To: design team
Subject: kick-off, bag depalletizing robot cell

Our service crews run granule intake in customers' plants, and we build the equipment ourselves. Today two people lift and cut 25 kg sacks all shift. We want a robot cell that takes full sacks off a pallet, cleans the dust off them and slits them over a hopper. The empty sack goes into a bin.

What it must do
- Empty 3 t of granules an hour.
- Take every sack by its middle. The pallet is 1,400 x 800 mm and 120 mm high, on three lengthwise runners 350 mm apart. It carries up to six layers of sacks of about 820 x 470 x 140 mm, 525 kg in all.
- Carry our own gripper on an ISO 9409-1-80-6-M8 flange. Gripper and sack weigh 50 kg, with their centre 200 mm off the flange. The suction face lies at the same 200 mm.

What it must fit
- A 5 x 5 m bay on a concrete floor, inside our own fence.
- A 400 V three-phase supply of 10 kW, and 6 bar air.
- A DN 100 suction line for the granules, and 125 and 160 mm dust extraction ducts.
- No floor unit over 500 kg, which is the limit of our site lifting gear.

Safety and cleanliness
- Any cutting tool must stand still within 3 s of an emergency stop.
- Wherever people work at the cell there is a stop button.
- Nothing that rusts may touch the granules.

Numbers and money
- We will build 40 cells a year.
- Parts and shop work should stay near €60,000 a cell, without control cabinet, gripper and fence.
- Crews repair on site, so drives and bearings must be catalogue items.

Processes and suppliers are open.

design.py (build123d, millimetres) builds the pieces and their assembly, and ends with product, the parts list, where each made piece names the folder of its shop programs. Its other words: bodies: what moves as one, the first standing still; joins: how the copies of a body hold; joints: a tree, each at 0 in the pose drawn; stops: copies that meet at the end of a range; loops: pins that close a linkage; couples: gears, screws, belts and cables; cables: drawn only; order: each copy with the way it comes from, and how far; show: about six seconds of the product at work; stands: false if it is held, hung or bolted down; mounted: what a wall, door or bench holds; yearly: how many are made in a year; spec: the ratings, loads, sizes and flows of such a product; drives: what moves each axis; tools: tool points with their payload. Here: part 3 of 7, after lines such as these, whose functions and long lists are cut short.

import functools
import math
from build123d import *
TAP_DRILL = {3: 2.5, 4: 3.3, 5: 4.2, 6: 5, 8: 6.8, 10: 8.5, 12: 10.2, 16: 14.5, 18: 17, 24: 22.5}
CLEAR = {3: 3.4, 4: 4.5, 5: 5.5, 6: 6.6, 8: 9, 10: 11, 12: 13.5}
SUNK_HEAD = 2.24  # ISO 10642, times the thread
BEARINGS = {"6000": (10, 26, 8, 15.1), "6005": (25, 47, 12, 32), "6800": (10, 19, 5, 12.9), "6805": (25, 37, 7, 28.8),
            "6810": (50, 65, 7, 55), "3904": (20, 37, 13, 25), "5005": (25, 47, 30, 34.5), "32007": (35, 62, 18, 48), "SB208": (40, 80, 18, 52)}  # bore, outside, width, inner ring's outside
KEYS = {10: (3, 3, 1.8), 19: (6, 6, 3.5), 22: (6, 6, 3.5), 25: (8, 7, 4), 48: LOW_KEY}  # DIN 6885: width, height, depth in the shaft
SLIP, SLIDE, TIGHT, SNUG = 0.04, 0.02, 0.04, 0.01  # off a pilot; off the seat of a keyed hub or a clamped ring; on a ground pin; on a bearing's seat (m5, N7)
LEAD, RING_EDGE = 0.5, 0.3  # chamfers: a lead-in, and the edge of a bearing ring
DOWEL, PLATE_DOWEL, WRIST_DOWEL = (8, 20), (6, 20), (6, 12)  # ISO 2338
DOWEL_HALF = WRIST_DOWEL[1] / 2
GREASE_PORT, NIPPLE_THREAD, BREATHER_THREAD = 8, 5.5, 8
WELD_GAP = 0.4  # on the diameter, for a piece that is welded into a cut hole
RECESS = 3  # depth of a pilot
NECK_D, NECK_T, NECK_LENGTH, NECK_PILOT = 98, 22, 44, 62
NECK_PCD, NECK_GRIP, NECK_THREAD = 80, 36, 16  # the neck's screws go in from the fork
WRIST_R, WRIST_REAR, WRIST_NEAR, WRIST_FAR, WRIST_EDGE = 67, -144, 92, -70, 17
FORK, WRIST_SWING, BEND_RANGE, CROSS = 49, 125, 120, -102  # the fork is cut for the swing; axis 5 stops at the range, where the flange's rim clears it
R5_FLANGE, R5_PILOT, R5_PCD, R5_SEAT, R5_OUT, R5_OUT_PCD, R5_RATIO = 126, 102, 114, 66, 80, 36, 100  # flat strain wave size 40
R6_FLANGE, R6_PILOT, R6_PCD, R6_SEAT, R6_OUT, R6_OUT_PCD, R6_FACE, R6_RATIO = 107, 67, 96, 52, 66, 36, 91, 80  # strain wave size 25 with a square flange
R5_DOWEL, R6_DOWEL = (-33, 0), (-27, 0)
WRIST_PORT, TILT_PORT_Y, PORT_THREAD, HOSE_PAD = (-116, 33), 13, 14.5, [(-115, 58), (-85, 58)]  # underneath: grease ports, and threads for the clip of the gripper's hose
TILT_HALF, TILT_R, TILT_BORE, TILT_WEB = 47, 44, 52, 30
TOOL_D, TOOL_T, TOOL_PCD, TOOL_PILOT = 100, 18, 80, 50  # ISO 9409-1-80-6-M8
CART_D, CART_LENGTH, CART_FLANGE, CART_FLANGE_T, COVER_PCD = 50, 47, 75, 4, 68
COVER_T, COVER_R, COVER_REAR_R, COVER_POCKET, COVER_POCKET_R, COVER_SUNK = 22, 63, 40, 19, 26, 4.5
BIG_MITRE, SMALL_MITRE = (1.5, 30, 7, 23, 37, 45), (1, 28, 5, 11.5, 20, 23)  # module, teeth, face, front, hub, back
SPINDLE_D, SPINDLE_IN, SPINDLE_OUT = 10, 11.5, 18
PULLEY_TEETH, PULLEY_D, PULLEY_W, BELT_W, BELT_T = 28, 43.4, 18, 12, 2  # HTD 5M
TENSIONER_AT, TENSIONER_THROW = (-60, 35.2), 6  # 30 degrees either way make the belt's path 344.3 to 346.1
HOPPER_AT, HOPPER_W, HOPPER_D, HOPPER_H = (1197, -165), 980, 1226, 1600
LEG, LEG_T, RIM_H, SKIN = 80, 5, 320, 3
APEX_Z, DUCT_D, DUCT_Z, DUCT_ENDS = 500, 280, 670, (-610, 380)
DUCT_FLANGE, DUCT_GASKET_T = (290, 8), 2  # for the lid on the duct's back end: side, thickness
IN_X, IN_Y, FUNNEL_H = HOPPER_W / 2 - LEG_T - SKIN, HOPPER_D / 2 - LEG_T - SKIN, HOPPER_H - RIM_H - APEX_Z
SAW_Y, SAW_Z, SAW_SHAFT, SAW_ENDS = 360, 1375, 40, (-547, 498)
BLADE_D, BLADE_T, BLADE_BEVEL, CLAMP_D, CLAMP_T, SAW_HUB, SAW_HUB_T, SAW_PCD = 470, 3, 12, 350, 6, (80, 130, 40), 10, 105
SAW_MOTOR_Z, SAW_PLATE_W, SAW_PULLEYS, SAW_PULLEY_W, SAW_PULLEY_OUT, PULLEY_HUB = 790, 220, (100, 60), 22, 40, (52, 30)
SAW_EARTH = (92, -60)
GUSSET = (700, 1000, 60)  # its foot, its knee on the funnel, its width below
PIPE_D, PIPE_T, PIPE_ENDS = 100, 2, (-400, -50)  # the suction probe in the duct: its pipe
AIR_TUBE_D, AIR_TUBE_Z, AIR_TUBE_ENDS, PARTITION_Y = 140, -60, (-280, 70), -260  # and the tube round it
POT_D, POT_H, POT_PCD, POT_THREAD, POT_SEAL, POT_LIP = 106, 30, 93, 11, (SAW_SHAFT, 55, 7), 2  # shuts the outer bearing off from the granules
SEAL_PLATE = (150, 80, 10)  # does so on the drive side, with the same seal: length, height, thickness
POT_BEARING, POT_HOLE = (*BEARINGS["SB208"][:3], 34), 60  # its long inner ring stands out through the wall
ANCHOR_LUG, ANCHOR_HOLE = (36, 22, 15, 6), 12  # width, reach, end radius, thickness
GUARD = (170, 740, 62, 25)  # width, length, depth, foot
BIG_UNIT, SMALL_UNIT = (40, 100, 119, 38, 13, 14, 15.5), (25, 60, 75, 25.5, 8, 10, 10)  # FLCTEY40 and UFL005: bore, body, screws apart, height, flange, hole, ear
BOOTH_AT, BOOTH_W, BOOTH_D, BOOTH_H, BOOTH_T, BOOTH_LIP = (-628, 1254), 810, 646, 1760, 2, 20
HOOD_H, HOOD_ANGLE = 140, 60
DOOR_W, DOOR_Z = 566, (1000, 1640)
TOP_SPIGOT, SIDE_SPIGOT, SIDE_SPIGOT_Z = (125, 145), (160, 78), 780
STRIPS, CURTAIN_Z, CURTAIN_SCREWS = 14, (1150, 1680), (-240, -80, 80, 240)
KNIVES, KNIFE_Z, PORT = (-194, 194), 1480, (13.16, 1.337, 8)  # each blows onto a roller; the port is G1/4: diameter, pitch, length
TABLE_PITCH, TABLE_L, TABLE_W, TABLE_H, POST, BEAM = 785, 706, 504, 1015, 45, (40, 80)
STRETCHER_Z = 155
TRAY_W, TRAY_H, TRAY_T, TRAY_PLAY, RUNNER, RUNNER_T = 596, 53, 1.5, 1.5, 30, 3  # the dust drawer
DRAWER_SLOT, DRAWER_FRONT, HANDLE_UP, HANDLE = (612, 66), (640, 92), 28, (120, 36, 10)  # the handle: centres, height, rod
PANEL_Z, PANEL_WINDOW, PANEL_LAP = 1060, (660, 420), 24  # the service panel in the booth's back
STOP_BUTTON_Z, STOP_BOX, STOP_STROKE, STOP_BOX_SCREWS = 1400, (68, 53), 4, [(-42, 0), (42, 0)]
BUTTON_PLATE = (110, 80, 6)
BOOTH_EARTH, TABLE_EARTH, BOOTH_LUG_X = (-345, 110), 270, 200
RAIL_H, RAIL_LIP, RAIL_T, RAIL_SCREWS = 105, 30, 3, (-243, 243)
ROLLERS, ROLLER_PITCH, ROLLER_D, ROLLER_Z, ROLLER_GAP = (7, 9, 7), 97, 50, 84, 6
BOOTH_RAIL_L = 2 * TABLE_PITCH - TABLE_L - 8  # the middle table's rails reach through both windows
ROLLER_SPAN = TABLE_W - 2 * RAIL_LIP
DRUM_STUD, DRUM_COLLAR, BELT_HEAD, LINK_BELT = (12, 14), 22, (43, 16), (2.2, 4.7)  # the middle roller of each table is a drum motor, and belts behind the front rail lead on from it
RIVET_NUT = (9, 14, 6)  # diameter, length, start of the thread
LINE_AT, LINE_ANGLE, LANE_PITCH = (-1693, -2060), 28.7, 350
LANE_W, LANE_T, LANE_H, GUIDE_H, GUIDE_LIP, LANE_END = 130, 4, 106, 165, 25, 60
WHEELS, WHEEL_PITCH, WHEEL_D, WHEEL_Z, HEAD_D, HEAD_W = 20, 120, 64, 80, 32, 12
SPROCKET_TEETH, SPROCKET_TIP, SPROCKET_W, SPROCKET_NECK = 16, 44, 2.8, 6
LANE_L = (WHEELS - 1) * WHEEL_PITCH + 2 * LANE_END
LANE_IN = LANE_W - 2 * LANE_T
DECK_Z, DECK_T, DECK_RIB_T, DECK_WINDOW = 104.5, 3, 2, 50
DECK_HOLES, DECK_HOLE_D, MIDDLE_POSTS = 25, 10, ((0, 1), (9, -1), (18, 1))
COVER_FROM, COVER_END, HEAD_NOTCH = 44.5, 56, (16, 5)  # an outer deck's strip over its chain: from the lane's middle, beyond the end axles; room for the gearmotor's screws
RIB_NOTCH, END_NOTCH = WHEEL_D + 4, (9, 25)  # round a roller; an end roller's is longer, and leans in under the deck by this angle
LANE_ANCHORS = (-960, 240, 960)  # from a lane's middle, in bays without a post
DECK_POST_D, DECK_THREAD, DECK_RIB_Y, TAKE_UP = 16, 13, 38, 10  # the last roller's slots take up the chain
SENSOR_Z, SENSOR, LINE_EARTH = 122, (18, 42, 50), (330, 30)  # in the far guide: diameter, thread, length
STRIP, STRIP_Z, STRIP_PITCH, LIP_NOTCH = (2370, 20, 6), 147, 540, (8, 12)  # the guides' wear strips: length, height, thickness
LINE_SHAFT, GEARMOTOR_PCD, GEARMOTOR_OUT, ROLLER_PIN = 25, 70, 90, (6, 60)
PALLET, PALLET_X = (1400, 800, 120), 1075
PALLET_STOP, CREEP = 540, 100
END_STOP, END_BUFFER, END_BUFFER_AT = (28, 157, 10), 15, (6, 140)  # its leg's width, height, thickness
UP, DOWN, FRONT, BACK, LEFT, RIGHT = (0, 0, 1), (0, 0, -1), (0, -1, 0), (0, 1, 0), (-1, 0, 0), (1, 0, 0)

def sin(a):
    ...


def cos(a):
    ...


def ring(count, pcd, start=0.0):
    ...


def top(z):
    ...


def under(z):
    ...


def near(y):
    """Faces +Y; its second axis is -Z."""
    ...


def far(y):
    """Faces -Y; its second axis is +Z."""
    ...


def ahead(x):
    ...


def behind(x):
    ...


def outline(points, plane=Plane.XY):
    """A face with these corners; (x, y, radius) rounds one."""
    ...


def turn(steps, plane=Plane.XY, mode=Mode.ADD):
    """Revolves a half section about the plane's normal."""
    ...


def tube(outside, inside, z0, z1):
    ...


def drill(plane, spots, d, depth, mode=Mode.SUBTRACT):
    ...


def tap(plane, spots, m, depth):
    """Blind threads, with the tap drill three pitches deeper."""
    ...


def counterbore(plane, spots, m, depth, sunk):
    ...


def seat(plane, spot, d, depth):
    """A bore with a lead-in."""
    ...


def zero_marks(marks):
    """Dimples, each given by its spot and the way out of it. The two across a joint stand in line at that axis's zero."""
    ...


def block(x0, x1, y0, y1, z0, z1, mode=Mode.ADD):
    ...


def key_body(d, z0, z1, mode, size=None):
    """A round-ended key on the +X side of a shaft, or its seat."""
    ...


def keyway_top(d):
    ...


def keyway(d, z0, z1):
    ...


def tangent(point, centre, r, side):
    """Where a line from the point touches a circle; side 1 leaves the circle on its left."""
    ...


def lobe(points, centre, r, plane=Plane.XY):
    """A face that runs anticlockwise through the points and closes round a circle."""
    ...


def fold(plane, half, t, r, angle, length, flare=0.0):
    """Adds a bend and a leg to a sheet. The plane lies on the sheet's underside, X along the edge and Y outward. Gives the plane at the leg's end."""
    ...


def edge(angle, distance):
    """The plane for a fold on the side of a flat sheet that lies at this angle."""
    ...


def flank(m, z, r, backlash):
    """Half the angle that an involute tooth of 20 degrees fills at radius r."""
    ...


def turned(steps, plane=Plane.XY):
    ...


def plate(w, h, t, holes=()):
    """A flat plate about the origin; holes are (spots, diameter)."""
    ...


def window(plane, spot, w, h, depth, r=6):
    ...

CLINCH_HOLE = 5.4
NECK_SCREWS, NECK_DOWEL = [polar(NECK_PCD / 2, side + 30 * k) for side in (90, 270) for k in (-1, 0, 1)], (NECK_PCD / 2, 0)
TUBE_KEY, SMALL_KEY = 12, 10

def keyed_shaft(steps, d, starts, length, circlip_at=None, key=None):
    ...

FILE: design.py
# ================================================================ wrist: X points to the flange, Y is axis 5
R5_SCREWS, R5_OUT_SCREWS, R6_SCREWS, R6_OUT_SCREWS = ring(12, R5_PCD, 15), ring(8, R5_OUT_PCD), ring(4, R6_PCD, 33) + ring(4, R6_PCD, 57), ring(8, R6_OUT_PCD, 22.5)
COVER_RING = ring(6, COVER_PCD)
COVER_SCREWS = [(x + centre, y) for centre in (0, CROSS) for x, y in COVER_RING]
R5_FLANGE_T, R5_FACE = WRIST_NEAR - R5_SEAT, TILT_HALF - RECESS
R6_FLANGE_T = 18
CART_NOSE = CART_LENGTH + WRIST_FAR + TILT_HALF - BEARINGS["6810"][2] - 2
CART_SEAT = BEARINGS["6000"][1] - SNUG
CARTRIDGE = [(CART_SEAT, 0, 0.3), (34, 0, LEAD), (34, CART_NOSE), (CART_D - 0.02, CART_NOSE, 1), (CART_D - 0.02, CART_LENGTH - CART_FLANGE_T), (CART_FLANGE, CART_LENGTH - CART_FLANGE_T), (CART_FLANGE, CART_LENGTH, 0.3),
             (CART_SEAT, CART_LENGTH, 0.3), (CART_SEAT, CART_LENGTH - 8), (22, CART_LENGTH - 8), (22, 8), (CART_SEAT, 8)]
SPINDLE = [(0, -SPINDLE_IN), (SPINDLE_D - SLIDE, -SPINDLE_IN, LEAD), (SPINDLE_D - SLIDE, 0), (SPINDLE_D + SNUG, LEAD), (SPINDLE_D + SNUG, CART_LENGTH - LEAD), (SPINDLE_D - SLIDE, CART_LENGTH),
           (SPINDLE_D - SLIDE, CART_LENGTH + SPINDLE_OUT - 1, LEAD), (0, CART_LENGTH + SPINDLE_OUT - 1)]
SPINDLE_KEYS = (1 - SPINDLE_IN, CART_LENGTH + 4)
TOOL_FLANGE = [(0, RECESS), (R6_OUT, RECESS), (R6_OUT, 0, LEAD), (TOOL_D, 0, 1), (TOOL_D, TOOL_T, 1), (TOOL_PILOT, TOOL_T, LEAD), (TOOL_PILOT, TOOL_T - 6), (0, TOOL_T - 6)]
TOOL_HOLES, TOOL_DOWEL = ring(6, TOOL_PCD, 30), (TOOL_PCD / 2, 0)
IDLER_AT, IDLER_R, IDLER_Z = (TENSIONER_AT[0] + TENSIONER_THROW, TENSIONER_AT[1]), BEARINGS["3904"][1] / 2, (PULLEY_W - BEARINGS["3904"][2]) / 2
ECCENTRIC_H, ECCENTRIC_PIN = PULLEY_W - IDLER_Z, (5, 4)  # the hole by which it is turned: from its middle, diameter
ECCENTRIC = [(0, 0), (BEARINGS["3904"][3], 0, 0.3), (BEARINGS["3904"][3], IDLER_Z), (BEARINGS["3904"][0] + SNUG, IDLER_Z), (BEARINGS["3904"][0] + SNUG, ECCENTRIC_H, 0.3), (0, ECCENTRIC_H)]
WRIST_PORTS, TILT_PORTS = [(WRIST_PORT[0], s * WRIST_PORT[1]) for s in (-1, 1)], [(0, s * TILT_PORT_Y) for s in (-1, 1)]
HOUSING_MARKS = [((WRIST_R * cos(45), -FORK - 4, WRIST_R * sin(45)), (cos(45), 0, sin(45)))]
TILT_MARKS, TOOL_MARKS = [((TILT_HALF, y, TILT_HALF), UP) for y in (4 - TILT_HALF, 0)], [((0, TOOL_D / 2, 5), BACK)]


def fork_room():
    """What the tilt body sweeps through, seen along axis 5."""
    slant = 180 - WRIST_SWING
    tip = -FORK / sin(slant)
    rim = (tip - (WRIST_R + 5) / math.tan(math.radians(slant)), WRIST_R + 5)
    return [(tip, 0), rim, (WRIST_R + 5, rim[1]), (WRIST_R + 5, -rim[1]), (rim[0], -rim[1])]


def make_wrist_housing():
    with BuildPart() as part:
        rear = [(WRIST_REAR + WRIST_EDGE, WRIST_R), (WRIST_REAR, WRIST_R - WRIST_EDGE), (WRIST_REAR, WRIST_EDGE - WRIST_R), (WRIST_REAR + WRIST_EDGE, -WRIST_R)]
        extrude(lobe(rear, (0, 0), WRIST_R, far(WRIST_NEAR)), WRIST_NEAR - WRIST_FAR)
        extrude(outline(fork_room(), far(FORK)), 2 * FORK, mode=Mode.SUBTRACT)
        drill(near(WRIST_NEAR), [(0, 0)], R5_FLANGE + 0.6, R5_FLANGE_T)
        seat(near(R5_SEAT), (0, 0), R5_PILOT, R5_SEAT - FORK)
        tap(near(R5_SEAT), R5_SCREWS, 5, 12)
        drill(near(WRIST_NEAR), [(CROSS, 0)], CART_D, WRIST_NEAR - WRIST_FAR)
        for face, x, depth in ((near(WRIST_NEAR), CROSS, 20), (far(WRIST_FAR), CROSS, 20), (far(WRIST_FAR), 0, -WRIST_FAR - FORK)):
            drill(face, [(x, 0)], CART_FLANGE + 0.4, CART_FLANGE_T)
            seat(face.offset(-CART_FLANGE_T), (x, 0), CART_D, depth - CART_FLANGE_T)
            tap(face.offset(-CART_FLANGE_T), [(x + dx, dy) for dx, dy in COVER_RING], 4, 10)
        seat(behind(WRIST_REAR), (0, 0), NECK_PILOT, 6)
        drill(behind(WRIST_REAR), [(0, 0)], CART_D + 2, CROSS - WRIST_REAR + 4)
        counterbore(ahead(-FORK), NECK_SCREWS, 8, -FORK - WRIST_REAR, -FORK - WRIST_REAR - NECK_GRIP)
        drill(ahead(WRIST_REAR + DOWEL_HALF + 1), [NECK_DOWEL], WRIST_DOWEL[0], DOWEL_HALF + 1)
        for face in (near(WRIST_NEAR), far(WRIST_FAR)):
            tap(face, [TENSIONER_AT], 5, 11)
        drill(under(-WRIST_R), WRIST_PORTS, TAP_DRILL[GREASE_PORT], WRIST_R)
        tap(under(-WRIST_R), WRIST_PORTS, GREASE_PORT, PORT_THREAD)
        tap(under(-WRIST_R), HOSE_PAD, 6, 10)
        zero_marks(HOUSING_MARKS)
    return part.part


def make_wrist_cover():
    """z = 0 lies on the wrist; the belt runs in its pocket, round an island."""
    with BuildPart() as part:
        rear = CROSS - COVER_REAR_R
        extrude(lobe([(CROSS + 1, COVER_R), (rear, COVER_R, COVER_REAR_R), (rear, -COVER_R, COVER_REAR_R), (CROSS + 1, -COVER_R)], (0, 0), COVER_R), COVER_T)
        chamfer(part.faces().sort_by(Axis.Z)[-1].edges(), 4)
        with BuildSketch():
            SlotCenterPoint((CROSS / 2, 0), (0, 0), 2 * COVER_POCKET_R)
            SlotCenterPoint(IDLER_AT, (IDLER_AT[0], IDLER_AT[1] + TENSIONER_THROW / 2), 2 * IDLER_R + 3)
            SlotCenterPoint((CROSS / 2, 0), (-COVER_PCD / 2, 0), 12, mode=Mode.SUBTRACT)
        extrude(amount=COVER_POCKET, mode=Mode.SUBTRACT)
        counterbore(top(COVER_T), COVER_SCREWS, 4, COVER_T, COVER_SUNK)
    return part.part


def make_tilt_body():
    bore, outside, width, race = BEARINGS["6810"]
    with BuildPart() as part:
        extrude(lobe([(R6_SEAT, -TILT_HALF), (R6_SEAT, TILT_HALF)], (0, 0), TILT_R, far(TILT_HALF)), 2 * TILT_HALF)
        seat(near(TILT_HALF), (0, 0), R5_OUT, RECESS)
        drill(near(R5_FACE), R5_OUT_SCREWS, CLEAR[8], R5_FACE - TILT_WEB)
        drill(near(R5_FACE), [R5_DOWEL], WRIST_DOWEL[0], DOWEL_HALF + 1)
        seat(far(-TILT_HALF), (0, 0), outside - SNUG, width)
        drill(far(-TILT_HALF), [(0, 0)], TILT_BORE + 4, width + 2)
        drill(far(-TILT_HALF), [(0, 0)], TILT_BORE, TILT_HALF + TILT_WEB)
        seat(ahead(R6_SEAT), (0, 0), R6_PILOT, 20)
        drill(ahead(R6_SEAT), [(0, 0)], 36, R6_SEAT - 14)
        tap(ahead(R6_SEAT), R6_SCREWS, 5, 13.5)
        drill(under(-TILT_HALF), TILT_PORTS, TAP_DRILL[GREASE_PORT], TILT_HALF)
        tap(under(-TILT_HALF), TILT_PORTS, GREASE_PORT, PORT_THREAD)
        zero_marks(TILT_MARKS)
    return part.part


def make_cartridge():
    with BuildPart() as part:
        turn(CARTRIDGE)
        drill(top(CART_LENGTH), COVER_RING, CLEAR[4], CART_FLANGE_T)
    return part.part


def make_spindle():
    return keyed_shaft(SPINDLE, SPINDLE_D, SPINDLE_KEYS, SMALL_KEY)


def hub_screw(d, z):
    """The face of a hub of this diameter, opposite its key."""
    return Plane((-d / 2, 0, z), (0, 1, 0), (-1, 0, 0))


def mitre_screw_z(size):
    return size[5] - 4.4


@functools.cache
def make_mitre(size, bore):
    """A stock mitre gear."""
    m, z, face, front, hub, back = size
    r, virtual = m * z / 2, z / cos(45)
    toe = 1 - face * cos(45) / r
    on_cone = lambda h, k=1.0: (k * (r + h * cos(45)), k * (r - h * cos(45)))
    as_step = lambda p: (2 * p[0], p[1])
    lip, heel, recess, boss = on_cone(-2.2 * m, toe), on_cone(-3.2 * m), max(bore + 2, 0.6 * m * z), bore + 5
    with BuildPart() as part:
        turn([(bore, front), *([(recess, front), (recess, lip[1])] if front > lip[1] + 1 else [(2 * (sum(lip) - front), front)]), *([as_step(lip)] if front > lip[1] + 1 else []), as_step(on_cone(m, toe)), as_step(on_cone(m)), as_step(heel),
              (hub, heel[1]), (hub, back - 2), (boss, back - 2), (boss, back), (bore, back)])
        side = []
        for h in (-1.25 * m, -0.6 * m, 0, 0.55 * m, 1.15 * m):
            radius = m * virtual / 2 + h
            angle = 180 / virtual - flank(m, virtual, radius, 0.08 * m)
            side.append((radius * cos(angle) - m * virtual / 2, radius * sin(angle)))
        gap = [Vector(on_cone(h)[0], s * y, on_cone(h)[1]) for s, points in ((1, side), (-1, side[::-1])) for h, y in points]
        cutter = Solid.make_loft([Wire.make_polygon([p * k for p in gap]) for k in (toe - 0.1, 1.1)], ruled=True)
        add([cutter.rotate(Axis.Z, 360 * k / z) for k in range(z)], mode=Mode.SUBTRACT)
        keyway(bore, 0, back)
        drill(hub_screw(hub, mitre_screw_z(size)), [(0, 0)], 3, hub / 2)
    return part.part


def make_pulley():
    """HTD 5M, with one flange: inside on a belt's front pulley and outside on its rear one, so that the belt slides on.."""
    with BuildPart() as part:
        turn([(SPINDLE_D, 0), (15, 0), (15, 1.5), (48, 1.5), (48, 2.5), (PULLEY_D, 2.5), (PULLEY_D, PULLEY_W - 1.5), (15, PULLEY_W - 1.5), (15, PULLEY_W), (SPINDLE_D, PULLEY_W)])
        drill(top(PULLEY_W), ring(PULLEY_TEETH, PULLEY_D - 1.2), 3.2, PULLEY_W - 2.5)
        keyway(SPINDLE_D, 0, PULLEY_W)
        drill(hub_screw(PULLEY_D, PULLEY_W / 2), [(0, 0)], 3, PULLEY_D / 2)
    return part.part

def make_eccentric():
    """Carries a belt's idler."""
    with BuildPart() as part:
        turn(ECCENTRIC)
        drill(top(ECCENTRIC_H), [(-TENSIONER_THROW, 0)], CLEAR[5], ECCENTRIC_H)
        drill(top(ECCENTRIC_H), [(ECCENTRIC_PIN[0], 0)], ECCENTRIC_PIN[1], ECCENTRIC_H)
    return part.part


def make_wrist_belt():
    """Round both pulleys and under the idler."""
    centres, apart = (Vector(CROSS, 0), Vector(0, 0)), PULLEY_D / 2 + BELT_T + IDLER_R
    normals = [(Vector(tangent(IDLER_AT, (centre.X, 0), apart, side)) - centre) / apart for centre, side in zip(centres, (1, -1))]
    with BuildPart() as part:
        with BuildSketch():
            for r, mode in ((PULLEY_D / 2 + BELT_T, Mode.ADD), (PULLEY_D / 2, Mode.SUBTRACT)):
                on_idler = [Vector(IDLER_AT) - normal * (apart - r) for normal in normals]
                with BuildLine():
                    Line((CROSS, -r), (0, -r))
                    ThreePointArc(on_idler[0], (IDLER_AT[0], IDLER_AT[1] - apart + r), on_idler[1])
                    for centre, normal, end, side in zip(centres, normals, on_idler, (-1, 1)):
                        ThreePointArc((centre.X, -r), (centre.X + side * r, 0), centre + normal * r)
                        Line(centre + normal * r, end)
                make_face(mode=mode)
        extrude(amount=BELT_W)
    return part.part


def make_reducer5_case():
    """Strain wave gearbox with crossed roller bearing and input shaft."""
    with BuildPart() as part:
        turn([(R5_OUT + 0.1, -16), (R5_PILOT - SLIP, -16, LEAD), (R5_PILOT - SLIP, 0), (R5_FLANGE, 0), (R5_FLANGE, R5_FLANGE_T, LEAD), (15.1, R5_FLANGE_T), (15.1, 16), (56.1, 16), (56.1, 3.05),
              (R5_OUT + 0.1, 3.05), (R5_OUT + 0.1, -4), (R5_OUT + 8.1, -4), (R5_OUT + 8.1, -12), (R5_OUT + 0.1, -12)])
        counterbore(top(R5_FLANGE_T), R5_SCREWS, 5, R5_FLANGE_T, 6)
        drill(top(R5_FLANGE_T), COVER_RING, 4, 15)
    return part.part


def make_reducer5_output():
    face = R5_FACE - R5_SEAT
    with BuildPart() as part:
        turn([(0, face), (R5_OUT - SLIP, face, LEAD), (R5_OUT - SLIP, -17), (R5_OUT, -17), (R5_OUT, -11.95), (R5_OUT + 8, -11.95), (R5_OUT + 8, -4.05), (R5_OUT, -4.05), (R5_OUT, 3), (56.1, 3), (56.1, -2), (0, -2)])
        drill(under(face), R5_OUT_SCREWS, 8, 13)
        drill(under(face), [R5_DOWEL], WRIST_DOWEL[0], DOWEL_HALF)
    return part.part


def make_reducer5_input():
    end = R5_FLANGE_T + PULLEY_W
    with BuildPart() as part:
        turn([(0, -1.95), (56, -1.95), (56, 15.95), (15, 15.95), (15, R5_FLANGE_T), (SPINDLE_D - SLIDE, R5_FLANGE_T), (SPINDLE_D - SLIDE, end, LEAD), (0, end)])
        key_body(SPINDLE_D, end - 13, end - 3, Mode.ADD)
    return part.part


def make_reducer6_case():
    """Strain wave gearbox with crossed roller bearing and input shaft; z = 0 is its flange's seat."""
    front = R6_FACE - R6_SEAT - RECESS - 1
    with BuildPart() as part:
        turn([(15.1, -19), (R6_PILOT - SLIP, -19, LEAD), (R6_PILOT - SLIP, 0), (R6_FLANGE, 0), (R6_FLANGE, R6_FLANGE_T, LEAD), (84, R6_FLANGE_T), (84, front, LEAD), (R6_OUT + 0.1, front),
              (R6_OUT + 0.1, 30), (R6_OUT + 6.1, 30), (R6_OUT + 6.1, 22), (R6_OUT + 0.1, 22), (R6_OUT + 0.1, 4.95), (46.1, 4.95), (46.1, -5), (15.1, -5)])
        block(-TILT_HALF, TILT_HALF, -TILT_HALF, TILT_HALF, -R6_SEAT, front, Mode.INTERSECT)
        drill(top(R6_FLANGE_T), R6_SCREWS, CLEAR[5], R6_FLANGE_T)
    return part.part


def make_reducer6_output():
    face = R6_FACE - R6_SEAT
    with BuildPart() as part:
        turn([(0, 12), (46.1, 12), (46.1, 5), (R6_OUT, 5), (R6_OUT, 22.05), (R6_OUT + 6, 22.05), (R6_OUT + 6, 29.95), (R6_OUT, 29.95), (R6_OUT, face - 4), (R6_OUT - SLIP, face - 4), (R6_OUT - SLIP, face, LEAD), (0, face)])
        drill(top(face), R6_OUT_SCREWS, 6, 13)
        drill(top(face), [R6_DOWEL], WRIST_DOWEL[0], DOWEL_HALF)
    return part.part


def make_reducer6_input():
    end, shoulder = SMALL_MITRE[3] - R6_SEAT, SMALL_MITRE[5] - R6_SEAT
    with BuildPart() as part:
        turn([(0, end), (SPINDLE_D - SLIDE, end, LEAD), (SPINDLE_D - SLIDE, shoulder), (15, shoulder), (15, -4.95), (46, -4.95), (46, 11.95), (0, 11.95)])
        key_body(SPINDLE_D, end + 1, end + 1 + SMALL_KEY, Mode.ADD)
    return part.part


def make_tool_flange():
    with BuildPart() as part:
        turn(TOOL_FLANGE)
        drill(top(TOOL_T), TOOL_HOLES, 8, TOOL_T)
        drill(top(TOOL_T), [TOOL_DOWEL], 8, 10)
        counterbore(top(TOOL_T - 6), R6_OUT_SCREWS, 6, TOOL_T - 6, 4)
        drill(under(RECESS), [R6_DOWEL], WRIST_DOWEL[0], DOWEL_HALF + 1)
        zero_marks(TOOL_MARKS)
    return part.part


# ================================================================ hopper
RIM_X, RIM_Y = 2 * (IN_X + SKIN), 2 * IN_Y
SAW_SPOT = (SAW_Y, SAW_Z - HOPPER_H + RIM_H / 2)
SIDE_SLOPE, END_SLOPE = math.hypot(IN_X, FUNNEL_H), math.hypot(IN_Y, FUNNEL_H)
DUCT_R, DUCT_UP = DUCT_D / 2, DUCT_Z - APEX_Z
LANDING = (DUCT_UP * FUNNEL_H / SIDE_SLOPE + math.sqrt(DUCT_R**2 - (DUCT_UP * IN_X / SIDE_SLOPE) ** 2)) / SIDE_SLOPE  # where the side slopes meet the duct, as a part of their length
SAW_SCREWS = ring(6, SAW_PCD, 30)
SAW_MOTOR_SCREWS = ring(4, 100, 45)  # IEC 80 B14
SAW_PLATE_H = HOPPER_H - RIM_H - SAW_MOTOR_Z + 100
GUARD_Z = (SAW_Z + SAW_MOTOR_Z) / 2 + 10
GUARD_SCREWS = [(s * (GUARD[0] + GUARD[3]) / 2, z - GUARD_Z) for s in (-1, 1) for z in (SAW_MOTOR_Z + 80, HOPPER_H - RIM_H - 50)]
SAW_HUB_STEPS = [(SAW_SHAFT + SLIP, -SAW_HUB[2], LEAD), (SAW_HUB[0], -SAW_HUB[2], 1), (SAW_HUB[0], -SAW_HUB_T), (SAW_HUB[1], -SAW_HUB_T, 1), (SAW_HUB[1], 0, LEAD), (60 - 0.3, 0), (60 - 0.3, CLAMP_T + BLADE_T, LEAD), (SAW_SHAFT + SLIP, CLAMP_T + BLADE_T, LEAD)]
HUB_SET_Z, PULLEY_SET_Z = -26, (SAW_PULLEY_W / 2, -PULLEY_HUB[1] / 2)
SAW_SHAFT_STEPS = [(0, SAW_ENDS[0]), (SAW_SHAFT, SAW_ENDS[0], 1.5), (SAW_SHAFT, SAW_ENDS[1], 1.5), (0, SAW_ENDS[1])]
SLOPE_ANGLE = math.degrees(math.atan2(IN_X, FUNNEL_H))  # of the side slopes, from upright
POT_SCREWS, POT_SEAL_Z = ring(4, POT_PCD, 45), POT_H - POT_LIP - POT_SEAL[2]
POT = [(POT_BEARING[1] - SNUG, 0, LEAD), (POT_D, 0, LEAD), (POT_D, POT_H, 3), (SAW_SHAFT + 2, POT_H), (SAW_SHAFT + 2, POT_H - POT_LIP), (POT_SEAL[1], POT_H - POT_LIP), (POT_SEAL[1], POT_SEAL_Z, LEAD),
       (POT_BEARING[1] - 8, POT_SEAL_Z), (POT_BEARING[1] - 8, POT_BEARING[2]), (POT_BEARING[1] - SNUG, POT_BEARING[2])]
PIPE_Z = AIR_TUBE_Z - (AIR_TUBE_D - PIPE_D) / 2 + PIPE_T
DUCT_AXIS = Plane((0, 0, 0), DOWN, BACK)
DUCT_LID_SCREWS = [(x * 125, y * 125) for x in (-1, 1) for y in (-1, 1)]


def unit_screws(size):
    return [(0, s * size[2] / 2) for s in (-1, 1)]


def collar_screw(size):
    """Where the set screw of a flange bearing's ring begins."""
    return Plane((size[0] / 2 + 6, 0, size[3] - 5), (0, 1, 0), (1, 0, 0))


def make_hopper_leg():
    with BuildPart() as part:
        extrude(outline([(0, 0), (LEG, 0), (LEG, LEG_T), (LEG_T, LEG_T), (LEG_T, LEG), (0, LEG)]), HOPPER_H)
    return part.part


def make_rim_end():
    return plate(RIM_X, RIM_H, SKIN)


def make_rim_side():
    return plate(RIM_Y, RIM_H, SKIN, [([SAW_SPOT], SAW_SHAFT + 3), ([(SAW_SPOT[0] + y, SAW_SPOT[1] + x) for x, y in unit_screws(BIG_UNIT)], CLEAR[10])])


def make_outer_rim_side():
    return plate(RIM_Y, RIM_H, SKIN, [([SAW_SPOT], POT_HOLE), ([(SAW_SPOT[0] + x, SAW_SPOT[1] + y) for x, y in POT_SCREWS], CLEAR[5])])


def make_side_slope():
    """The funnel's apex is the origin, and z = 0 is the inside."""
    with BuildPart() as part:
        extrude(outline([(-IN_Y * LANDING, SIDE_SLOPE * LANDING), (IN_Y * LANDING, SIDE_SLOPE * LANDING), (IN_Y, SIDE_SLOPE), (-IN_Y, SIDE_SLOPE)]), SKIN)
    return part.part


def make_end_slope():
    steep = FUNNEL_H / END_SLOPE
    with BuildPart() as part:
        with BuildSketch():
            add(outline([(-IN_X * LANDING, END_SLOPE * LANDING), (IN_X * LANDING, END_SLOPE * LANDING), (IN_X, END_SLOPE), (-IN_X, END_SLOPE)]))
            with Locations((0, DUCT_UP / steep + SKIN * IN_Y / FUNNEL_H)):
                Ellipse(DUCT_R, DUCT_R / steep, mode=Mode.SUBTRACT)
        extrude(amount=SKIN)
    return part.part


def duct_mouth(count=24):
    """The opening under the funnel, as (degrees from the top, y), along one end of it."""
    wide = math.degrees(math.acos((FUNNEL_H * LANDING - DUCT_UP) / DUCT_R)) - 1
    return [(a, (DUCT_UP + DUCT_R * cos(a)) * IN_Y / FUNNEL_H - 2) for a in (wide * (2 * k / count - 1) for k in range(count + 1))]


def make_duct():
    """Along Y, rolled from one sheet with its seam below. The plant's suction line comes in at its open end."""
    with BuildPart() as part:
        turn(tube(DUCT_D, DUCT_D - 2 * SKIN, *DUCT_ENDS), DUCT_AXIS)
        ribs = [Wire.make_polygon([(r * sin(a), s * y, r * cos(a)) for r, s in ((DUCT_R - 8, -1), (DUCT_R + 5, -1), (DUCT_R + 5, 1), (DUCT_R - 8, 1))]) for a, y in duct_mouth(12)]
        add(Solid.make_loft(ribs), mode=Mode.SUBTRACT)
    return part.part


def make_suction_pipe():
    """Lies on the air tube's floor, and takes the plant's DN 100 line on its front end: 570 m3/h run through it at 22 m/s and carry 3 t/h.."""
    return turned(tube(PIPE_D, PIPE_D - 2 * PIPE_T, *PIPE_ENDS), DUCT_AXIS)


def make_air_tube():
    """Leads the air in over the pipe, at 24 m/s, to the foot of the heap. The granules slide in at its rear end as far as their slope lets them,
    which is to half the height of the pipe's mouth, so they cannot choke it.."""
    return turned(tube(AIR_TUBE_D, AIR_TUBE_D - 2 * PIPE_T, *AIR_TUBE_ENDS), DUCT_AXIS)


def make_duct_partition():
    """Carries the air tube, and keeps the granules out of the duct's open end."""
    with BuildPart() as part:
        turn(tube(DUCT_D - 2 * SKIN - WELD_GAP, 0, 0, SKIN))
        drill(top(SKIN), [(0, AIR_TUBE_Z)], AIR_TUBE_D + WELD_GAP, SKIN)
    return part.part


def make_duct_flange():
    """Welded round the duct's back end. It is square, so that its screws stay out of the disc motor's way."""
    side, t = DUCT_FLANGE
    return plate(side, side, t, [([(0, 0)], DUCT_D + WELD_GAP), (DUCT_LID_SCREWS, 6)])


def make_duct_gasket():
    return plate(DUCT_FLANGE[0], DUCT_FLANGE[0], DUCT_GASKET_T, [([(0, 0)], DUCT_D - 2 * SKIN), (DUCT_LID_SCREWS, CLEAR[6])])


def make_duct_lid():
    """Comes off to scoop out the granules that stay in the duct."""
    return plate(DUCT_FLANGE[0], DUCT_FLANGE[0], SKIN, [(DUCT_LID_SCREWS, CLEAR[6])])


def make_anchor_lug():
    """Welded on at the floor, for an M10 anchor."""
    width, reach, r, t = ANCHOR_LUG
    with BuildPart() as part:
        extrude(lobe([(-width / 2, 0), (width / 2, 0)], (0, reach), r), t)
        drill(top(t), [(0, reach)], ANCHOR_HOLE, t)
    return part.part


def make_saw_shaft():
    """Left bare, so that it slides through its bearings and the hub."""
    return turned(SAW_SHAFT_STEPS)


def make_saw_hub():
    with BuildPart() as part:
        turn(SAW_HUB_STEPS)
        drill(top(0), SAW_SCREWS, CLEAR[6], SAW_HUB_T)
        drill(ahead(SAW_HUB[0] / 2), [(0, HUB_SET_Z)], 8, SAW_HUB[0])
    return part.part


def make_blade():
    bevel = BLADE_T / math.tan(math.radians(BLADE_BEVEL))
    with BuildPart() as part:
        turn([(60, 0), (BLADE_D, 0), (BLADE_D - 2 * bevel, BLADE_T), (60, BLADE_T)])
        drill(top(BLADE_T), SAW_SCREWS, CLEAR[6], BLADE_T)
    return part.part


def make_clamp_disc(bore, hole):
    with BuildPart() as part:
        turn(tube(CLAMP_D, bore, 0, CLAMP_T))
        drill(top(CLAMP_T), SAW_SCREWS, hole, CLAMP_T)
    return part.part


def make_inner_clamp():
    return make_clamp_disc(60, CLEAR[6])


def make_outer_clamp():
    return make_clamp_disc(SAW_SHAFT + 1, 6)


@functools.cache
def make_unit_housing(size):
    """A two-bolt flange bearing; z = 0 lies on the wall."""
    bore, body, apart, height, flange, hole, ear = size
    with BuildPart() as part:
        for s in (-1, 1):
            extrude(lobe([(s * 0.8 * ear, s * (apart / 2 + ear), 0.9 * ear), (-s * 0.8 * ear, s * (apart / 2 + ear), 0.9 * ear)], (0, 0), body / 2), flange)
        turn(tube(body - 6, 0, 0, height - 10))
        turn([(0, 0), (bore + 12.1, 0), (bore + 12.1, 4), (bore + 18.1, 4), (bore + 18.1, 12), (bore + 12.1, 12), (bore + 12.1, height), (0, height)], mode=Mode.SUBTRACT)
        drill(top(flange), unit_screws(size), hole, flange)
    return part.part


@functools.cache
def make_unit_ring(size):
    bore, height = size[0], size[3]
    with BuildPart() as part:
        turn([(bore, 1), (bore + 12, 1), (bore + 12, 4.05), (bore + 18, 4.05), (bore + 18, 11.95), (bore + 12, 11.95), (bore + 12, height), (bore, height)])
        drill(collar_screw(size), [(0, 0)], 6, bore / 2)
    return part.part


def make_bearing_pot():
    """z = 0 lies on the wall's inside, with sealant. The granules meet only stainless steel and a lip seal."""
    with BuildPart() as part:
        turn(POT)
        tap(under(0), POT_SCREWS, 5, POT_THREAD)
    return part.part


def make_disc_seal_plate():
    """z = 0 lies on the wall's inside, with sealant. The drive side's bearing screws clamp it, and the wall keeps its seal in."""
    length, height, t = SEAL_PLATE
    with BuildPart() as part:
        with BuildSketch():
            RectangleRounded(length, height, 15)
        extrude(amount=t)
        seat(under(0), (0, 0), *POT_SEAL[1:])
        drill(top(t), [(0, 0)], SAW_SHAFT + 2, t)
        drill(top(t), [(y, x) for x, y in unit_screws(BIG_UNIT)], CLEAR[10], t)
    return part.part


def make_insert_ring():
    bore, outside, width, race = BEARINGS["SB208"]
    with BuildPart() as part:
        turn([(bore, 0, RING_EDGE), (race, 0), (race, POT_BEARING[3]), (bore, POT_BEARING[3], RING_EDGE)])
        drill(collar_screw(POT_BEARING), [(0, 0)], 6, bore / 2)
    return part.part


def make_saw_plate():
    """Carries the disc's motor, whose axis is the origin."""
    leg = SAW_Y + LEG - HOPPER_D / 2
    with BuildPart() as part:
        extrude(outline([(leg, -100), (SAW_PLATE_W / 2, -100, 10), (SAW_PLATE_W / 2, SAW_PLATE_H - 60), (leg, SAW_PLATE_H - 60)]), 6)
        drill(top(6), [(0, 0)], 80.4, 6)
        drill(top(6), SAW_MOTOR_SCREWS, CLEAR[6], 6)
        drill(top(6), [(x, y + GUARD_Z - SAW_MOTOR_Z) for x, y in GUARD_SCREWS], 6, 6)
        drill(top(6), [SAW_EARTH], 4, 6)
    return part.part


def make_motor_gusset():
    """Braces the motor plate's free edge against the funnel."""
    foot, knee, width = GUSSET
    head = HOPPER_H - RIM_H - SKIN / sin(SLOPE_ANGLE)
    on_funnel = lambda z: (SKIN + (head - z) * IN_X / FUNNEL_H, z)
    with BuildPart() as part:
        extrude(outline([(0, foot), (width, foot), on_funnel(knee), on_funnel(head - 30), (0, head - 30)]), 4)
    return part.part


def finned_motor(plane, d, length):
    """The body of a three-phase motor behind the plane, with cooling fins, fan cowl and terminal box."""
    turn([(0, 0), (d - 16, 0), (d - 16, 60 - length), (d, 60 - length), (d, -length, 10), (0, -length)], plane)
    with Locations(*[plane.location * Rot(0, 0, 20 * k) * Pos(d / 2 - 5, 0, 20 - length / 2) for k in range(2, 17)]):
        Box(10, 4, length - 80)
    with Locations(plane.location * Pos(d / 2 + 5, 0, -70)):
        Box(40, 70, 70)


def make_saw_motor():
    """IEC 80 B14, with a spring brake under its fan cowl."""
    with BuildPart() as part:
        finned_motor(top(0), 156, 295)
        drill(top(3), [(0, 0)], 80, 3, Mode.ADD)
        drill(top(0), SAW_MOTOR_SCREWS, 6, 14)
        turn([(0, 3), (25.1, 3), (25.1, -40), (70.1, -40), (70.1, -140), (0, -140)], mode=Mode.SUBTRACT)
    return part.part


def make_saw_rotor():
    """The shaft end of IEC 80: 19 x 40, with its key."""
    with BuildPart() as part:
        turn([(0, 40), (19, 40, LEAD), (19, 0), (25, 0), (25, -40.05), (70, -40.05), (70, -139.95), (0, -139.95)])
        key_body(19, 4, 36, Mode.ADD)
    return part.part


def make_saw_pulley(d, bore, hub=None):
    """Poly-V pulley with a set screw on +X."""
    with BuildPart() as part:
        turn([(bore, 0), (d + 6, 0), (d + 6, 2), (d, 2), (d, SAW_PULLEY_W - 2), (d + 6, SAW_PULLEY_W - 2), (d + 6, SAW_PULLEY_W), (bore, SAW_PULLEY_W)])
        if hub:
            turn(tube(hub[0], bore, -hub[1], 0))
            block(-keyway_top(bore), 0, -KEYS[bore][0] / 2, KEYS[bore][0] / 2, -hub[1], SAW_PULLEY_W, Mode.SUBTRACT)
        drill(ahead(d / 2), [(0, PULLEY_SET_Z[bool(hub)])], 8, d / 2)
    return part.part


def make_belt_guard():
    """A hat section with closed ends."""
    width, length, depth, foot = GUARD
    t, bend = 1.5, 3
    with BuildPart() as part:
        add(plate(width - 2 * bend, length - 2 * bend, t))
        for angle in (0, 180):
            wall = fold(edge(angle, width / 2 - bend), length / 2 - bend, t, t, 90, depth - 2 * bend)
            fold(wall, length / 2 - bend, t, t, -90, foot - t)
        for angle in (90, 270):
            fold(edge(angle, length / 2 - bend), width / 2 - bend, t, t, 90, depth - bend)
        drill(top(depth), GUARD_SCREWS, CLEAR[6], t)
    return part.part


# ================================================================ booth
DOOR_WALL_W = BOOTH_D - 2 * BOOTH_LIP
CURTAIN_SPOTS = [(y, CURTAIN_Z[1] - 20) for y in CURTAIN_SCREWS]
KNIFE_SPOTS = [(x + s * 16, KNIFE_Z - BOOTH_H / 2) for x in KNIVES for s in (-1, 1)]
TRAY_D, RUNNER_L = (TABLE_W + BOOTH_D) / 2, (TABLE_W + BOOTH_D) / 2 - 10
RUNNER_Z = STRETCHER_Z + BEAM[1] / 2
DRAWER_Z = RUNNER_Z + RUNNER_T + HANDLE_UP
HANDLE_SPOTS = [(s * HANDLE[0] / 2, 0) for s in (-1, 1)]
PANEL_SCREWS = [(x * (PANEL_WINDOW[0] + PANEL_LAP) / 2, y * (PANEL_WINDOW[1] + PANEL_LAP) / 2) for x in (-1, 0, 1) for y in (-1, 0, 1) if x or y]
BACK_SCREWS = [(x, y + z - BOOTH_H / 2) for spots, z in ((PANEL_SCREWS, PANEL_Z), (STOP_BOX_SCREWS, STOP_BUTTON_Z)) for x, y in spots]
BACK_NUTS = [*BACK_SCREWS, (BOOTH_EARTH[0], BOOTH_EARTH[1] - BOOTH_H / 2)]


def booth_panel(holes):
    """A wall with a lip on each side; z = 0 is its outside."""
    with BuildPart() as part:
        add(plate(BOOTH_W - 4 * BOOTH_T, BOOTH_H, BOOTH_T, holes))
        for angle in (0, 180):
            fold(edge(angle, BOOTH_W / 2 - 2 * BOOTH_T), BOOTH_H / 2, BOOTH_T, BOOTH_T, 90, BOOTH_LIP - 2 * BOOTH_T)
    return part.part


def make_booth_front():
    return booth_panel([([(0, SIDE_SPIGOT_Z - BOOTH_H / 2)], SIDE_SPIGOT[0] - 2 * BOOTH_T)])


def make_booth_back():
    with BuildPart() as part:
        add(booth_panel([(KNIFE_SPOTS, CLEAR[6]), ([(x, KNIFE_Z - BOOTH_H / 2) for x in KNIVES], 18), (BACK_NUTS, CLINCH_HOLE)]))
        window(top(BOOTH_T), (0, DRAWER_Z - BOOTH_H / 2), *DRAWER_SLOT, BOOTH_T, 3)
        window(top(BOOTH_T), (0, PANEL_Z - BOOTH_H / 2), *PANEL_WINDOW, BOOTH_T, 15)
    return part.part


def make_service_panel():
    return plate(PANEL_WINDOW[0] + 2 * PANEL_LAP, PANEL_WINDOW[1] + 2 * PANEL_LAP, BOOTH_T, [(PANEL_SCREWS, CLEAR[4])])


def make_stop_box():
    """The emergency stop's housing."""
    side, height = STOP_BOX
    with BuildPart() as part:
        add(plate(side + 30, 20, BOOTH_T, [(STOP_BOX_SCREWS, CLEAR[4])]))
        with BuildSketch():
            RectangleRounded(side, side, 6)
        extrude(amount=height)
        turn([(0, height - 10 - STOP_STROKE), (26.1, height - 10 - STOP_STROKE), (26.1, height - 6), (22.1, height - 6), (22.1, height), (0, height)], mode=Mode.SUBTRACT)
    return part.part


def make_stop_cap():
    return turned([(0, -10), (26, -10), (26, -6), (22, -6), (22, 14), (40, 18), (40, 28, 4), (0, 28)])


def make_button_plate():
    """Welded on, to carry an emergency stop."""
    return plate(*BUTTON_PLATE, [(STOP_BOX_SCREWS, 4)])


def make_door_wall():
    with BuildPart() as part:
        block(-DOOR_WALL_W / 2, DOOR_WALL_W / 2, 0, BOOTH_H, 0, BOOTH_T)
        window(top(BOOTH_T), (0, sum(DOOR_Z) / 2), DOOR_W, DOOR_Z[1] - DOOR_Z[0], BOOTH_T)
        drill(top(BOOTH_T), CURTAIN_SPOTS, CLEAR[5], BOOTH_T)
    return part.part


def make_hood():
    """Upside down: z = 0 is its roof's outside."""
    setback = 2 * BOOTH_T * math.tan(math.radians(HOOD_ANGLE / 2))
    leg = (HOOD_H - 2 * BOOTH_T + BOOTH_T * cos(HOOD_ANGLE)) / sin(HOOD_ANGLE)
    out = 2 * BOOTH_T * sin(HOOD_ANGLE) + leg * cos(HOOD_ANGLE)
    w, d = BOOTH_W / 2 - out, BOOTH_D / 2 - out
    with BuildPart() as part:
        add(plate(2 * w, 2 * d, BOOTH_T, [([(0, 0)], TOP_SPIGOT[0] - 2 * BOOTH_T)]))
        for angle, across, along in ((0, w, d), (90, d, w), (180, w, d), (270, d, w)):
            fold(edge(angle, across), along, BOOTH_T, BOOTH_T, HOOD_ANGLE, leg, leg * cos(HOOD_ANGLE) + setback / 2)
    return part.part


def make_spigot(size):
    return turned(tube(size[0], size[0] - 2 * BOOTH_T, 0, size[1]))


def make_curtain():
    """Soft PVC, slit into strips."""
    width = DOOR_W - 6
    with BuildPart() as part:
        with BuildSketch():
            add(outline([(-width / 2, CURTAIN_Z[0]), (width / 2, CURTAIN_Z[0]), (width / 2, CURTAIN_Z[1]), (-width / 2, CURTAIN_Z[1])]))
            with Locations(*[(width * (k / STRIPS - 0.5), CURTAIN_Z[0]) for k in range(1, STRIPS)]):
                Rectangle(5, 2 * (DOOR_Z[1] - 30 - CURTAIN_Z[0]), mode=Mode.SUBTRACT)
        extrude(amount=2)
        drill(top(2), CURTAIN_SPOTS, CLEAR[5], 2)
    return part.part


def make_curtain_bar():
    return plate(DOOR_W - 6, 30, 5, [([(y, 0) for y in CURTAIN_SCREWS], 5)])


def make_air_knife():
    """Blows the dust off the full bags, before they are slit; its slit of 0.05 is drawn ten times as wide, simplified."""
    with BuildPart() as part:
        extrude(outline([(-24, 18), (-24, -10), (-3, -34), (3, -34), (24, -10), (24, 18)]), 560)
        drill(under(0), [(0, 0)], PORT[0], 550)
        block(-0.25, 0.25, -34, 0, 90, 545, Mode.SUBTRACT)
        drill(under(0), [(-16, 0), (16, 0)], 6, 16)
    return part.part


def make_hose_fitting():
    """Push-in, for a 10 mm hose."""
    d, pitch, length = PORT
    return turned([(8, -length), (d, -length, 0.8), (d, 0), (16, 0), (16, 20, 1), (10.2, 20), (10.2, 4), (8, 4)])


def make_dust_tray():
    """A drawer that pulls out through the booth's back."""
    w, d, t = TRAY_W, TRAY_D, TRAY_T
    with BuildPart() as part:
        add(plate(w - 4 * t, d - 4 * t, t))
        for angle, across, along in ((0, w, d), (90, d, w), (180, w, d), (270, d, w)):
            fold(edge(angle, across / 2 - 2 * t), along / 2 - 2 * t, t, t, 90, TRAY_H - 2 * t)
        drill(near(d / 2), [(x, -HANDLE_UP) for x, y in HANDLE_SPOTS], CLEAR[5], t)
    return part.part


def make_drawer_front():
    return plate(*DRAWER_FRONT, BOOTH_T, [(HANDLE_SPOTS, CLEAR[5])])


def make_handle():
    apart, height, rod = HANDLE
    with BuildPart() as part:
        with BuildLine():
            FilletPolyline((-apart / 2, 0, 0), (-apart / 2, 0, height), (apart / 2, 0, height), (apart / 2, 0, 0), radius=15)
        with BuildSketch(Pos(-apart / 2, 0)):
            Circle(rod / 2)
        sweep()
        drill(under(0), HANDLE_SPOTS, 5, 12)
    return part.part


def make_runner():
    """An angle, welded across the middle table's stretchers."""
    with BuildPart() as part:
        extrude(outline([(0, 0), (RUNNER, 0), (RUNNER, RUNNER_T), (RUNNER_T, RUNNER_T), (RUNNER_T, RUNNER), (0, RUNNER)]), RUNNER_L / 2, both=True)
    return part.part


# ================================================================ roller tables
LONG_BEAM, CROSS_BEAM, BOX_WALL = TABLE_L - 2 * POST, TABLE_W - 2 * POST, 3
RAIL_SCREW_IN = RAIL_LIP / 2 + 2
RAIL_SCREW_X = (ROLLER_SPAN - TABLE_W + POST) / 2 + RAIL_SCREW_IN
ROLLER_XS = [[ROLLER_PITCH * (k - count // 2) for k in range(count)] for count in ROLLERS]


def box_tube(w, h, length):
    with BuildPart() as part:
        with BuildSketch():
            RectangleRounded(w, h, BOX_WALL + 1)
            RectangleRounded(w - 2 * BOX_WALL, h - 2 * BOX_WALL, 1, mode=Mode.SUBTRACT)
        extrude(amount=length / 2, both=True)
    return part.part


def vented(length, nuts=()):
    """A beam with a weld vent below, and holes for rivet nuts above."""
    with BuildPart() as part:
        add(box_tube(*BEAM, length))
        drill(far(-BEAM[1] / 2), [(0, 0)], 5, BOX_WALL)
        if nuts:
            drill(near(BEAM[1] / 2), [(RAIL_SCREW_X, z) for z in nuts], RIVET_NUT[0], BOX_WALL)
    return part.part


def make_table_post():
    return box_tube(POST, POST, TABLE_H)


def make_top_beam():
    return vented(LONG_BEAM, RAIL_SCREWS)


def make_stretcher():
    with BuildPart() as part:
        add(vented(LONG_BEAM))
        drill(ahead(BEAM[0] / 2), [(0, TABLE_EARTH)], 4, BOX_WALL)  # for the earth screw
    return part.part


def make_cross_beam():
    return vented(CROSS_BEAM)


def make_rivet_nut():
    """M6."""
    d, length, start = RIVET_NUT
    return turned([(6, -length), (d, -length, LEAD), (d, 0), (7, 0), (7, -start), (6, -start)])


def rail(length, rollers):
    """A channel along X; z = 0 is the face toward the rollers."""
    bend = 2 * RAIL_T
    with BuildPart() as part:
        add(plate(length, RAIL_H - 2 * bend, RAIL_T, [([(x, ROLLER_Z - RAIL_H / 2)], CLEAR[8] if x else DRUM_STUD[0] + 0.5) for x in rollers]))
        for angle in (90, 270):
            fold(edge(angle, RAIL_H / 2 - bend), length / 2, RAIL_T, RAIL_T, 90, RAIL_LIP - bend)
        drill(far(-RAIL_H / 2), [(x, RAIL_SCREW_IN) for x in RAIL_SCREWS], CLEAR[6], RAIL_T)
        drill(near(RAIL_H / 2), [(x, -RAIL_SCREW_IN) for x in RAIL_SCREWS], 8, RAIL_T)  # for the driver
    return part.part


def make_rail():
    return rail(TABLE_L, ROLLER_XS[0])


def make_booth_rail():
    return rail(BOOTH_RAIL_L, ROLLER_XS[1])


@functools.cache
def make_axle(span, drum=False):
    """A conveyor roller's spindle with a thread in each end. A drum motor's carries its stator and ends in two collared studs; its cable leaves through the one at +Z."""
    end, (stud, length) = span / 2, DRUM_STUD
    middle = [(14, -end + 16), (20, -end + 16), (20, -end + 22), (14, -end + 22), *([(14, -110), (44, -110), (44, 110), (14, 110)] if drum else []), (14, end - 22), (20, end - 22), (20, end - 16), (14, end - 16)]
    with BuildPart() as part:
        turn([(0, -end), (14, -end), *middle, (14, end), (0, end)])
        if drum:
            turn([(0, -end - length), (stud, -end - length, 1), (stud, end + length, 1), (0, end + length)])
            for face in (top(end), under(-end)):
                drill(face, [(0, 0)], DRUM_COLLAR, ROLLER_GAP - 1, Mode.ADD)
            drill(top(end + length), [(0, 0)], 6, end + length - 110)
        else:
            drill(top(end), [(0, 0)], 8, 15)
            drill(under(-end), [(0, 0)], 8, 15)
    return part.part


@functools.cache
def make_shell(span, d, head=None):
    """A conveyor roller's tube with its bearings."""
    end = span / 2 - ROLLER_GAP
    race = [(14.1, end), (14.1, span / 2 - 15.95), (20.1, span / 2 - 15.95), (20.1, span / 2 - 22.05), (14.1, span / 2 - 22.05), (14.1, span / 2 - 25), (d - 4, span / 2 - 25)]
    tip = [(d, end - head[1], 1), (head[0], end - head[1]), (head[0], end)] if head else [(d, end, 1)]
    return turned([(d, -end, 1), *tip, *race, *[(x, -z) for x, z in race[::-1]]])


# ================================================================ pallet conveyor: X runs from the drive shaft toward the robot
WHEEL_XS = [WHEEL_PITCH * k for k in range(WHEELS)]
LANE_MID = WHEEL_XS[-1] / 2
DECK_SPOTS = [(x + WHEEL_PITCH / 2 - LANE_MID, s * DECK_HOLES) for x in WHEEL_XS[:-1] for s in (-1, 1)]
CHAIN_POSTS = [(x + WHEEL_PITCH / 2 - LANE_MID, DECK_HOLES) for x in WHEEL_XS[:-1:2]]
MIDDLE_SPOTS = [(WHEEL_XS[k] + WHEEL_PITCH / 2 - LANE_MID, s * DECK_HOLES) for k, s in MIDDLE_POSTS]
LINE_ENDS = (-LANE_PITCH - LANE_IN / 2 + 1, LANE_PITCH + LANE_W / 2 + GEARMOTOR_OUT + 46)
GEARMOTOR_SCREWS = ring(4, GEARMOTOR_PCD, 45)
WHEEL_END = LANE_IN / 2 - ROLLER_GAP
SPROCKET_Z = WHEEL_END - HEAD_W + SPROCKET_NECK
DRIVE_ROLLER = [(LINE_SHAFT + SLIP, -WHEEL_END, LEAD), (WHEEL_D, -WHEEL_END, 1), (WHEEL_D, WHEEL_END - HEAD_W, 1), (SPROCKET_TIP, WHEEL_END - HEAD_W), (SPROCKET_TIP, SPROCKET_Z + SPROCKET_W),
                (HEAD_D, SPROCKET_Z + SPROCKET_W), (HEAD_D, WHEEL_END, LEAD), (LINE_SHAFT + SLIP, WHEEL_END, LEAD)]
SENSOR_XS = [PALLET_X - PALLET[0] / 2 + travel for travel in (PALLET_STOP - CREEP, PALLET_STOP)]
PALLET_END = WHEEL_XS[-1] + LANE_END - END_BUFFER - PALLET_X - PALLET[0] / 2
STRIP_SCREWS = [STRIP_PITCH * k for k in range(-2, 3)]
LINE_KEY = (LINE_ENDS[1] - 70, 40)
DECK_RIB_H = DECK_Z - LANE_T

def channel(guide):
    """A lane along X. guide: the side, -1 or 1, whose wall is high and folded out to guide the pallet."""
    bend, shaft, posts = 2 * LANE_T, -LANE_MID, [(guide * x, guide * y) for x, y in CHAIN_POSTS] if guide else MIDDLE_SPOTS
    with BuildPart() as part:
        add(plate(LANE_L, LANE_W - 2 * bend, LANE_T, [([(x, 0) for x in LANE_ANCHORS], 14), (posts, DECK_POST_D + WELD_GAP)]))
        for s in (-1, 1):
            wall = fold(edge(90 * s, LANE_W / 2 - bend), LANE_L / 2, LANE_T, LANE_T, 90, GUIDE_H - 2 * bend if s == guide else LANE_H - bend)
            if s == guide:
                fold(wall, LANE_L / 2, LANE_T, LANE_T, -90, GUIDE_LIP - LANE_T)
        sides = {-1: far(-LANE_W / 2), 1: far(LANE_IN / 2)}
        for s, side in sides.items():
            drill(side, [(x - LANE_MID, WHEEL_Z) for x in WHEEL_XS[1:]], CLEAR[8], LANE_T)
            drill(side, [(shaft, WHEEL_Z)], 10 if s == guide == -1 else LINE_SHAFT + 3, LANE_T)
            if guide:
                with BuildSketch(side) as slot:
                    SlotCenterPoint((LANE_MID + TAKE_UP / 2, WHEEL_Z), (LANE_MID, WHEEL_Z), CLEAR[8])
                extrude(slot.sketch, -LANE_T, mode=Mode.SUBTRACT)
        drill(sides[1 if guide < 0 else -1], [(shaft + y, WHEEL_Z + x) for x, y in unit_screws(SMALL_UNIT)], CLEAR[8], LANE_T)
        if guide:
            drill(sides[guide], [(x, STRIP_Z) for x in STRIP_SCREWS], 6, LANE_T)
            for x in STRIP_SCREWS:
                window(top(GUIDE_H), (x, guide * (LANE_W / 2 + GUIDE_LIP)), *LIP_NOTCH, LANE_T, 2)
        if guide > 0:
            drill(sides[1], [(shaft + x, WHEEL_Z + y) for x, y in GEARMOTOR_SCREWS], CLEAR[8], LANE_T)
            drill(sides[1], [(x - LANE_MID, SENSOR_Z) for x in SENSOR_XS], SENSOR[0], LANE_T)
            drill(sides[1], [(LINE_EARTH[0] - LANE_MID, LINE_EARTH[1])], 4, LANE_T)
    return part.part


def make_near_channel():
    return channel(-1)


def make_middle_channel():
    return channel(0)


def make_far_channel():
    return channel(1)


def make_guide_strip():
    with BuildPart() as part:
        add(plate(*STRIP))
        with Locations(*[(x, 0, STRIP[2]) for x in STRIP_SCREWS]):
            CounterSinkHole(CLEAR[6] / 2, SUNK_HEAD * 6 / 2, counter_sink_angle=90)
    return part.part


def deck_sketch(window_end, screws):
    """The infill between a lane's rollers, in one strip; its windows reach this far toward +Y."""
    with BuildSketch() as shape:
        Rectangle(2 * LANE_MID - DECK_WINDOW, LANE_IN - 1)
        with Locations(*[(x - LANE_MID, -WHEEL_END - 1) for x in WHEEL_XS[1:-1]]):
            Rectangle(DECK_WINDOW, WHEEL_END + 1 + window_end, align=(Align.CENTER, Align.MIN), mode=Mode.SUBTRACT)
        for spots, d in ((screws, CLEAR[6]), ([at for at in DECK_SPOTS if at not in screws], DECK_HOLE_D)):
            with Locations(*spots):
                Circle(d / 2, mode=Mode.SUBTRACT)
    return shape.sketch


def make_middle_deck():
    with BuildPart() as part:
        extrude(deck_sketch(WHEEL_END + 1, MIDDLE_SPOTS), DECK_T)
    return part.part


def make_deck():
    """At +Y it runs unbroken over the chain and both end sprockets, 0.45 above the links, and so covers the chain and keeps it in the teeth."""
    side, heads = (LANE_IN - 1) / 2, [e * LANE_MID + x for e in (-1, 1) for x, y in GEARMOTOR_SCREWS[:2]]
    with BuildPart() as part:
        with BuildSketch():
            add(deck_sketch(COVER_FROM, CHAIN_POSTS))
            with Locations((0, side)):
                Rectangle(2 * (LANE_MID + COVER_END), side - COVER_FROM, align=(Align.CENTER, Align.MAX))
            with Locations(*[(x, side) for x in heads]):
                Rectangle(*HEAD_NOTCH, align=(Align.CENTER, Align.MAX), mode=Mode.SUBTRACT)
        extrude(amount=DECK_T)
    return part.part


RIB_AXLE = WHEEL_Z - LANE_T - DECK_RIB_H / 2


def comb(length):
    """Stands on a channel's floor and carries the deck between the rollers."""
    with BuildSketch() as shape:
        Rectangle(length, DECK_RIB_H)
        with Locations(*[(x - LANE_MID, RIB_AXLE + RIB_NOTCH / 2) for x in WHEEL_XS[1:-1]]):
            SlotCenterToCenter(RIB_NOTCH, RIB_NOTCH, rotation=90, mode=Mode.SUBTRACT)
    return shape.sketch


def make_deck_rib():
    with BuildPart() as part:
        extrude(comb(2 * LANE_MID - 100), DECK_RIB_T)
    return part.part
